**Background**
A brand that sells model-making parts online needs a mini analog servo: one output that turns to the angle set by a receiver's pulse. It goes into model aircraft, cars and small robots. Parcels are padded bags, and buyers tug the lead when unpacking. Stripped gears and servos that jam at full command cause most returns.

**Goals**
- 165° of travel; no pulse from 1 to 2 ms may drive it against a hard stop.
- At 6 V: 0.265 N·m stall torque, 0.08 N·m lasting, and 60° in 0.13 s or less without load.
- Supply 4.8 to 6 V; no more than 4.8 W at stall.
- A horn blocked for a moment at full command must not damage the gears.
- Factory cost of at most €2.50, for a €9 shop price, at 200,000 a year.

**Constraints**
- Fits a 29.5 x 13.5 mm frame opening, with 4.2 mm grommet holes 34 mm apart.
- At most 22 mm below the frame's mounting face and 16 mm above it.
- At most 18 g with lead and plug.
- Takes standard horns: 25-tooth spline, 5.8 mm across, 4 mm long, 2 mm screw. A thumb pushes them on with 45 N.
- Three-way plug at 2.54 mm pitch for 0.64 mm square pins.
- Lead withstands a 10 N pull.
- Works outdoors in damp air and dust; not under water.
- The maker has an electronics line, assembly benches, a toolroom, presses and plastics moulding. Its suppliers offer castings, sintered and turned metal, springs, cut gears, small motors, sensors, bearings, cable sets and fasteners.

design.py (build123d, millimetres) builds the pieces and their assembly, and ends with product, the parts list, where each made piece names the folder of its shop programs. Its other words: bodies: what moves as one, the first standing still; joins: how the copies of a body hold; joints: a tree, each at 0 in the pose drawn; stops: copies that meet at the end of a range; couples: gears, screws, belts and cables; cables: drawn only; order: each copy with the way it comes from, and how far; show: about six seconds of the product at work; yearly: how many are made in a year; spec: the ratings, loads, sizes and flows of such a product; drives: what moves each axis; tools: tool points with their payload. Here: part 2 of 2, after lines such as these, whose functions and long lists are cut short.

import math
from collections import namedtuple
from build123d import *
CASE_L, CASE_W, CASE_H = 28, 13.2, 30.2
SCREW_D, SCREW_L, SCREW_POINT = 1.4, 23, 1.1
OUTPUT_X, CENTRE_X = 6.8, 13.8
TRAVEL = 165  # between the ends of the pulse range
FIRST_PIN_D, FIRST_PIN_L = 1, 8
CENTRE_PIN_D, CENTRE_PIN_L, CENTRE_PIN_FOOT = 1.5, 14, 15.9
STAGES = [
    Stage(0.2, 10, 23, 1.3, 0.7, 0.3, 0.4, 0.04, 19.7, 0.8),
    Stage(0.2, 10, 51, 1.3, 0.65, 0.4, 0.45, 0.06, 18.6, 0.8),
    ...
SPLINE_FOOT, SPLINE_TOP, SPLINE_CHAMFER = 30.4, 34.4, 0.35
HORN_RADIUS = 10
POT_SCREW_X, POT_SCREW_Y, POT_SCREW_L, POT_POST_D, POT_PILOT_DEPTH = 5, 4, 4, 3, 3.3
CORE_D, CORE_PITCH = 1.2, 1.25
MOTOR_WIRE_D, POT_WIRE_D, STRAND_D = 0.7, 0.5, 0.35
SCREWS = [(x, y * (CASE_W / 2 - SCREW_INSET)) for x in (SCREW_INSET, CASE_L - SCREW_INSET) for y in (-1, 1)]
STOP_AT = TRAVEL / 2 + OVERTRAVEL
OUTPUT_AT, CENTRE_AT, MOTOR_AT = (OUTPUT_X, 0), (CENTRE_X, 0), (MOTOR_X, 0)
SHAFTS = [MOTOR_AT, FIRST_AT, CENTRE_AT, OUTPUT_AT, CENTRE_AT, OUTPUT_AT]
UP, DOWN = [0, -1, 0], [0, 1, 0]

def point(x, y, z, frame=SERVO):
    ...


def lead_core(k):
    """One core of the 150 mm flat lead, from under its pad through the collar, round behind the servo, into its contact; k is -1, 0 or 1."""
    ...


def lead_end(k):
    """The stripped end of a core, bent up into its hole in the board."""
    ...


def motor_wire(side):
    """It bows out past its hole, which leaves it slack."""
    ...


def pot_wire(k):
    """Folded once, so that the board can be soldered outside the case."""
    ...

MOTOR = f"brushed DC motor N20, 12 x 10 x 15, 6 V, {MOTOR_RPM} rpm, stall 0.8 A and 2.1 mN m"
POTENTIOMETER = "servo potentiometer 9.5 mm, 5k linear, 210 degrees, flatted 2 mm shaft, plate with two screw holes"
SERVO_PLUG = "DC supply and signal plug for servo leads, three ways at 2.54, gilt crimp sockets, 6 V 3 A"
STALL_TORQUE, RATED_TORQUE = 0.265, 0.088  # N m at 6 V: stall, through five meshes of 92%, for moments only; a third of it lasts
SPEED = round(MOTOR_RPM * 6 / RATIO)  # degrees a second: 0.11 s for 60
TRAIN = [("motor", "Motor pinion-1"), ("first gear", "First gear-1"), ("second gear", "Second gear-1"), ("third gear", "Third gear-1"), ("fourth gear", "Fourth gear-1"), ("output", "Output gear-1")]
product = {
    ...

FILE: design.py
    "pieces": {
        "Top cover": {"folder": "top_cover", "material": "ABS", "finish": "black plastic"},
        "Middle case": {"folder": "middle_case", "material": "ABS", "finish": "black plastic"},
        "Bottom cover": {"folder": "bottom_cover", "material": "ABS", "finish": "black plastic"},
        "Output gear": {"folder": "output_gear", "material": "PEEK", "finish": "#cbb994 plastic"},
        "First gear": {"folder": "first_gear", "material": "PEEK", "finish": "#cbb994 plastic"},
        "Second gear": {"folder": "second_gear", "material": "PEEK", "finish": "#cbb994 plastic"},
        "Third gear": {"folder": "third_gear", "material": "PEEK", "finish": "#cbb994 plastic"},
        "Fourth gear": {"folder": "fourth_gear", "material": "PEEK", "finish": "#cbb994 plastic"},
        "Motor pinion": {"folder": "motor_pinion", "material": "brass C360", "finish": "brass"},
        "Cable collar": {"folder": "cable_collar", "material": "TPE", "finish": "black rubber"},
        "Control board": {"folder": "control_board", "material": "FR4", "finish": "green plastic"},
        "Label": {"folder": "label", "material": "PET", "finish": "white plastic"},
        "Case screw": {"bought": f"TAPPING {SCREW_D}x{SCREW_L}", "finish": "blackened steel"},
        "Potentiometer screw": {"bought": f"TAPPING {SCREW_D}x{POT_SCREW_L}", "finish": "zinc steel"},
        "First pin": {"bought": f"hardened dowel pin {FIRST_PIN_D} m6 x {FIRST_PIN_L}, steel, ISO 8734", "material": "hardened steel, 60 HRC", "finish": "ground steel", "grams": 0.05},
        "Centre pin": {"bought": f"hardened dowel pin {CENTRE_PIN_D} m6 x {CENTRE_PIN_L}, steel, ISO 8734", "material": "hardened steel, 60 HRC", "finish": "ground steel", "grams": 0.19},
        "Motor": {"bought": MOTOR, "material": "steel, nickel plated", "finish": "nickel", "grams": 5.4},
        "Motor shaft": {"bought": MOTOR, "material": "stainless steel", "finish": "steel", "grams": 0.11},
        "Potentiometer": {"bought": POTENTIOMETER, "material": "zinc steel", "finish": "zinc steel", "grams": 1.05},
        "Potentiometer shaft": {"bought": POTENTIOMETER, "material": "stainless steel", "finish": "steel", "grams": 0.32},
        "Plug housing": {"bought": SERVO_PLUG, "material": "PBT", "finish": "black plastic", "grams": 0.22},
        "Socket contact": {"bought": SERVO_PLUG, "material": "phosphor bronze", "finish": "gold", "grams": 0.07},
    },
    "bodies": {
        "case": ["Middle case-1"],
        "output": ["Output gear-1", "Potentiometer shaft-1"],  # keyed by the shaft's flats, which are tight in the socket
        **{body: [copy] for body, copy in TRAIN[1:-1]},
        "motor": ["Motor shaft-1", "Motor pinion-1"],
    },
    "joins": [
        ["Motor pinion-1", "Motor shaft-1", "press"],
        *[[copy, "Middle case-1", "press"] for copy in ("First pin-1", "Centre pin-1", "Motor-1", "Potentiometer-1")],
        ["Output gear-1", "Potentiometer shaft-1", "press"],
        ["Label-1", "Top cover-1", "glue"],
    ],
    "joints": [
        {"name": "output", "type": "hinge", "on": "case", "moves": "output", "at": point(*OUTPUT_AT, CASE_H), "axis": UP, "range": [-TRAVEL / 2, TRAVEL / 2]},
        *[{"name": body, "type": "hinge", "on": "case", "moves": body, "at": point(*SHAFTS[k], STAGES[k].z), "axis": UP} for k, (body, _) in enumerate(TRAIN[:-1])],
    ],
    "stops": [{"joint": "output", "at": side * STOP_AT, "between": ["Output gear-1", "Top cover-1"]} for side in (-1, 1)],
    "couples": [
        {"follows": TRAIN[k][0], "drive": TRAIN[k + 1][0], "ratio": -STAGES[k].wheel / STAGES[k].pinion, "between": [TRAIN[k][1], TRAIN[k + 1][1]]}
        for k in reversed(range(len(STAGES)))
    ],
    "drives": [{"joint": "output", "by": ["Motor-1", "Motor shaft-1"], "rated": RATED_TORQUE, "peak": STALL_TORQUE, "speed": SPEED, "brake": False}],
    "tools": [{"on": "Output gear-1", "at": point(OUTPUT_X + HORN_RADIUS, 0, SPLINE_TOP), "payload_kg": 0.89}],  # at the hole of a 10 mm horn
    # Supply: 4.8 to 6 V from the receiver, 0.8 A at stall, by the red and brown cores (28 AWG) to J1; the orange core brings the pulse to U1.
    # Reference: U1's own regulator, under 1 mA, across the potentiometer's track.
    # Motor: bridge Q1 to Q4 (4 A), by two 30 AWG wires from the holes M1. Potentiometer: three wires from the holes RV1, its wiper to U1.
    # There is no brake, fan or stop button: when the pulses end, U1's outputs let go and resistors hold all four gates off. The host cuts the supply.
    "cables": [
        *[{"d": CORE_D, "finish": colour, "through": lead_core(k)} for k, colour in ((-1, "#6b3a2e plastic"), (0, "#ee4028 plastic"), (1, "#f8ae20 plastic"))],
        *[{"d": STRAND_D, "finish": "tin", "through": lead_end(k)} for k in (-1, 0, 1)],
        *[{"d": MOTOR_WIRE_D, "finish": colour, "through": motor_wire(side)} for side, colour in ((-1, "black plastic"), (1, "red plastic"))],
        *[{"d": POT_WIRE_D, "finish": colour, "through": pot_wire(k)} for k, colour in ((-1, "red plastic"), (0, "white plastic"), (1, "black plastic"))],
    ],
    "order": [
        {"put": ["Middle case-1"]},
        {"put": ["First pin-1", "Centre pin-1"], "from": UP, "travel": 14},  # pressed in over an anvil that fills the motor's seat
        {"group": "motor", "steps": [{"put": ["Motor-1", "Motor shaft-1"]}, {"put": ["Motor pinion-1"], "from": UP, "travel": 6}]},
        {"put": ["@motor"], "from": DOWN, "travel": 20},
        {"put": ["Potentiometer-1", "Potentiometer shaft-1"], "from": DOWN, "travel": 26},
        {"put": ["Potentiometer screw-1", "Potentiometer screw-2"], "from": DOWN, "travel": 16},
        *[{"put": [f"{name} gear-1"], "from": UP, "travel": 14} for name in ("Second", "First", "Third", "Fourth", "Output")],
        {"put": ["Top cover-1"], "from": UP, "travel": 18},
        # The collar is threaded on the lead and all eight wires are soldered before the board goes in
        {"put": ["Control board-1"], "from": DOWN, "travel": 8},
        {"put": ["Cable collar-1"], "from": DOWN, "travel": 8},
        {"put": ["Bottom cover-1"], "from": DOWN, "travel": 10},
        {"put": [f"Case screw-{k + 1}" for k in range(len(SCREWS))], "from": DOWN, "travel": 26},
        {"put": ["Label-1"], "from": UP, "travel": 10},
        # Lead and plug are bought as one set, the contacts crimped and latched in from behind
        {"put": ["Plug housing-1", "Socket contact-1", "Socket contact-2", "Socket contact-3"], "from": [0, 0, 1], "travel": 15},
    ],
    "show": [
        {"move": {"output": TRAVEL / 2}, "seconds": 1.2},
        {"move": {"output": -TRAVEL / 2}, "seconds": 2},
        {"move": {"output": 45}, "seconds": 1.2},
        {"move": {"output": -45}, "seconds": 0.9},
        {"move": {"output": 0}, "seconds": 0.7},
    ],
    "spec": {"grams": 16, "volts": 6, "watts": 4.8, "loads": [
        {"joint": "output", "newton_metres": STALL_TORQUE},
        {"on": "Output gear-1", "newtons": 45, "way": DOWN, "at": point(*OUTPUT_AT, SPLINE_TOP)},  # a thumb that pushes the horn on
    ]},
}
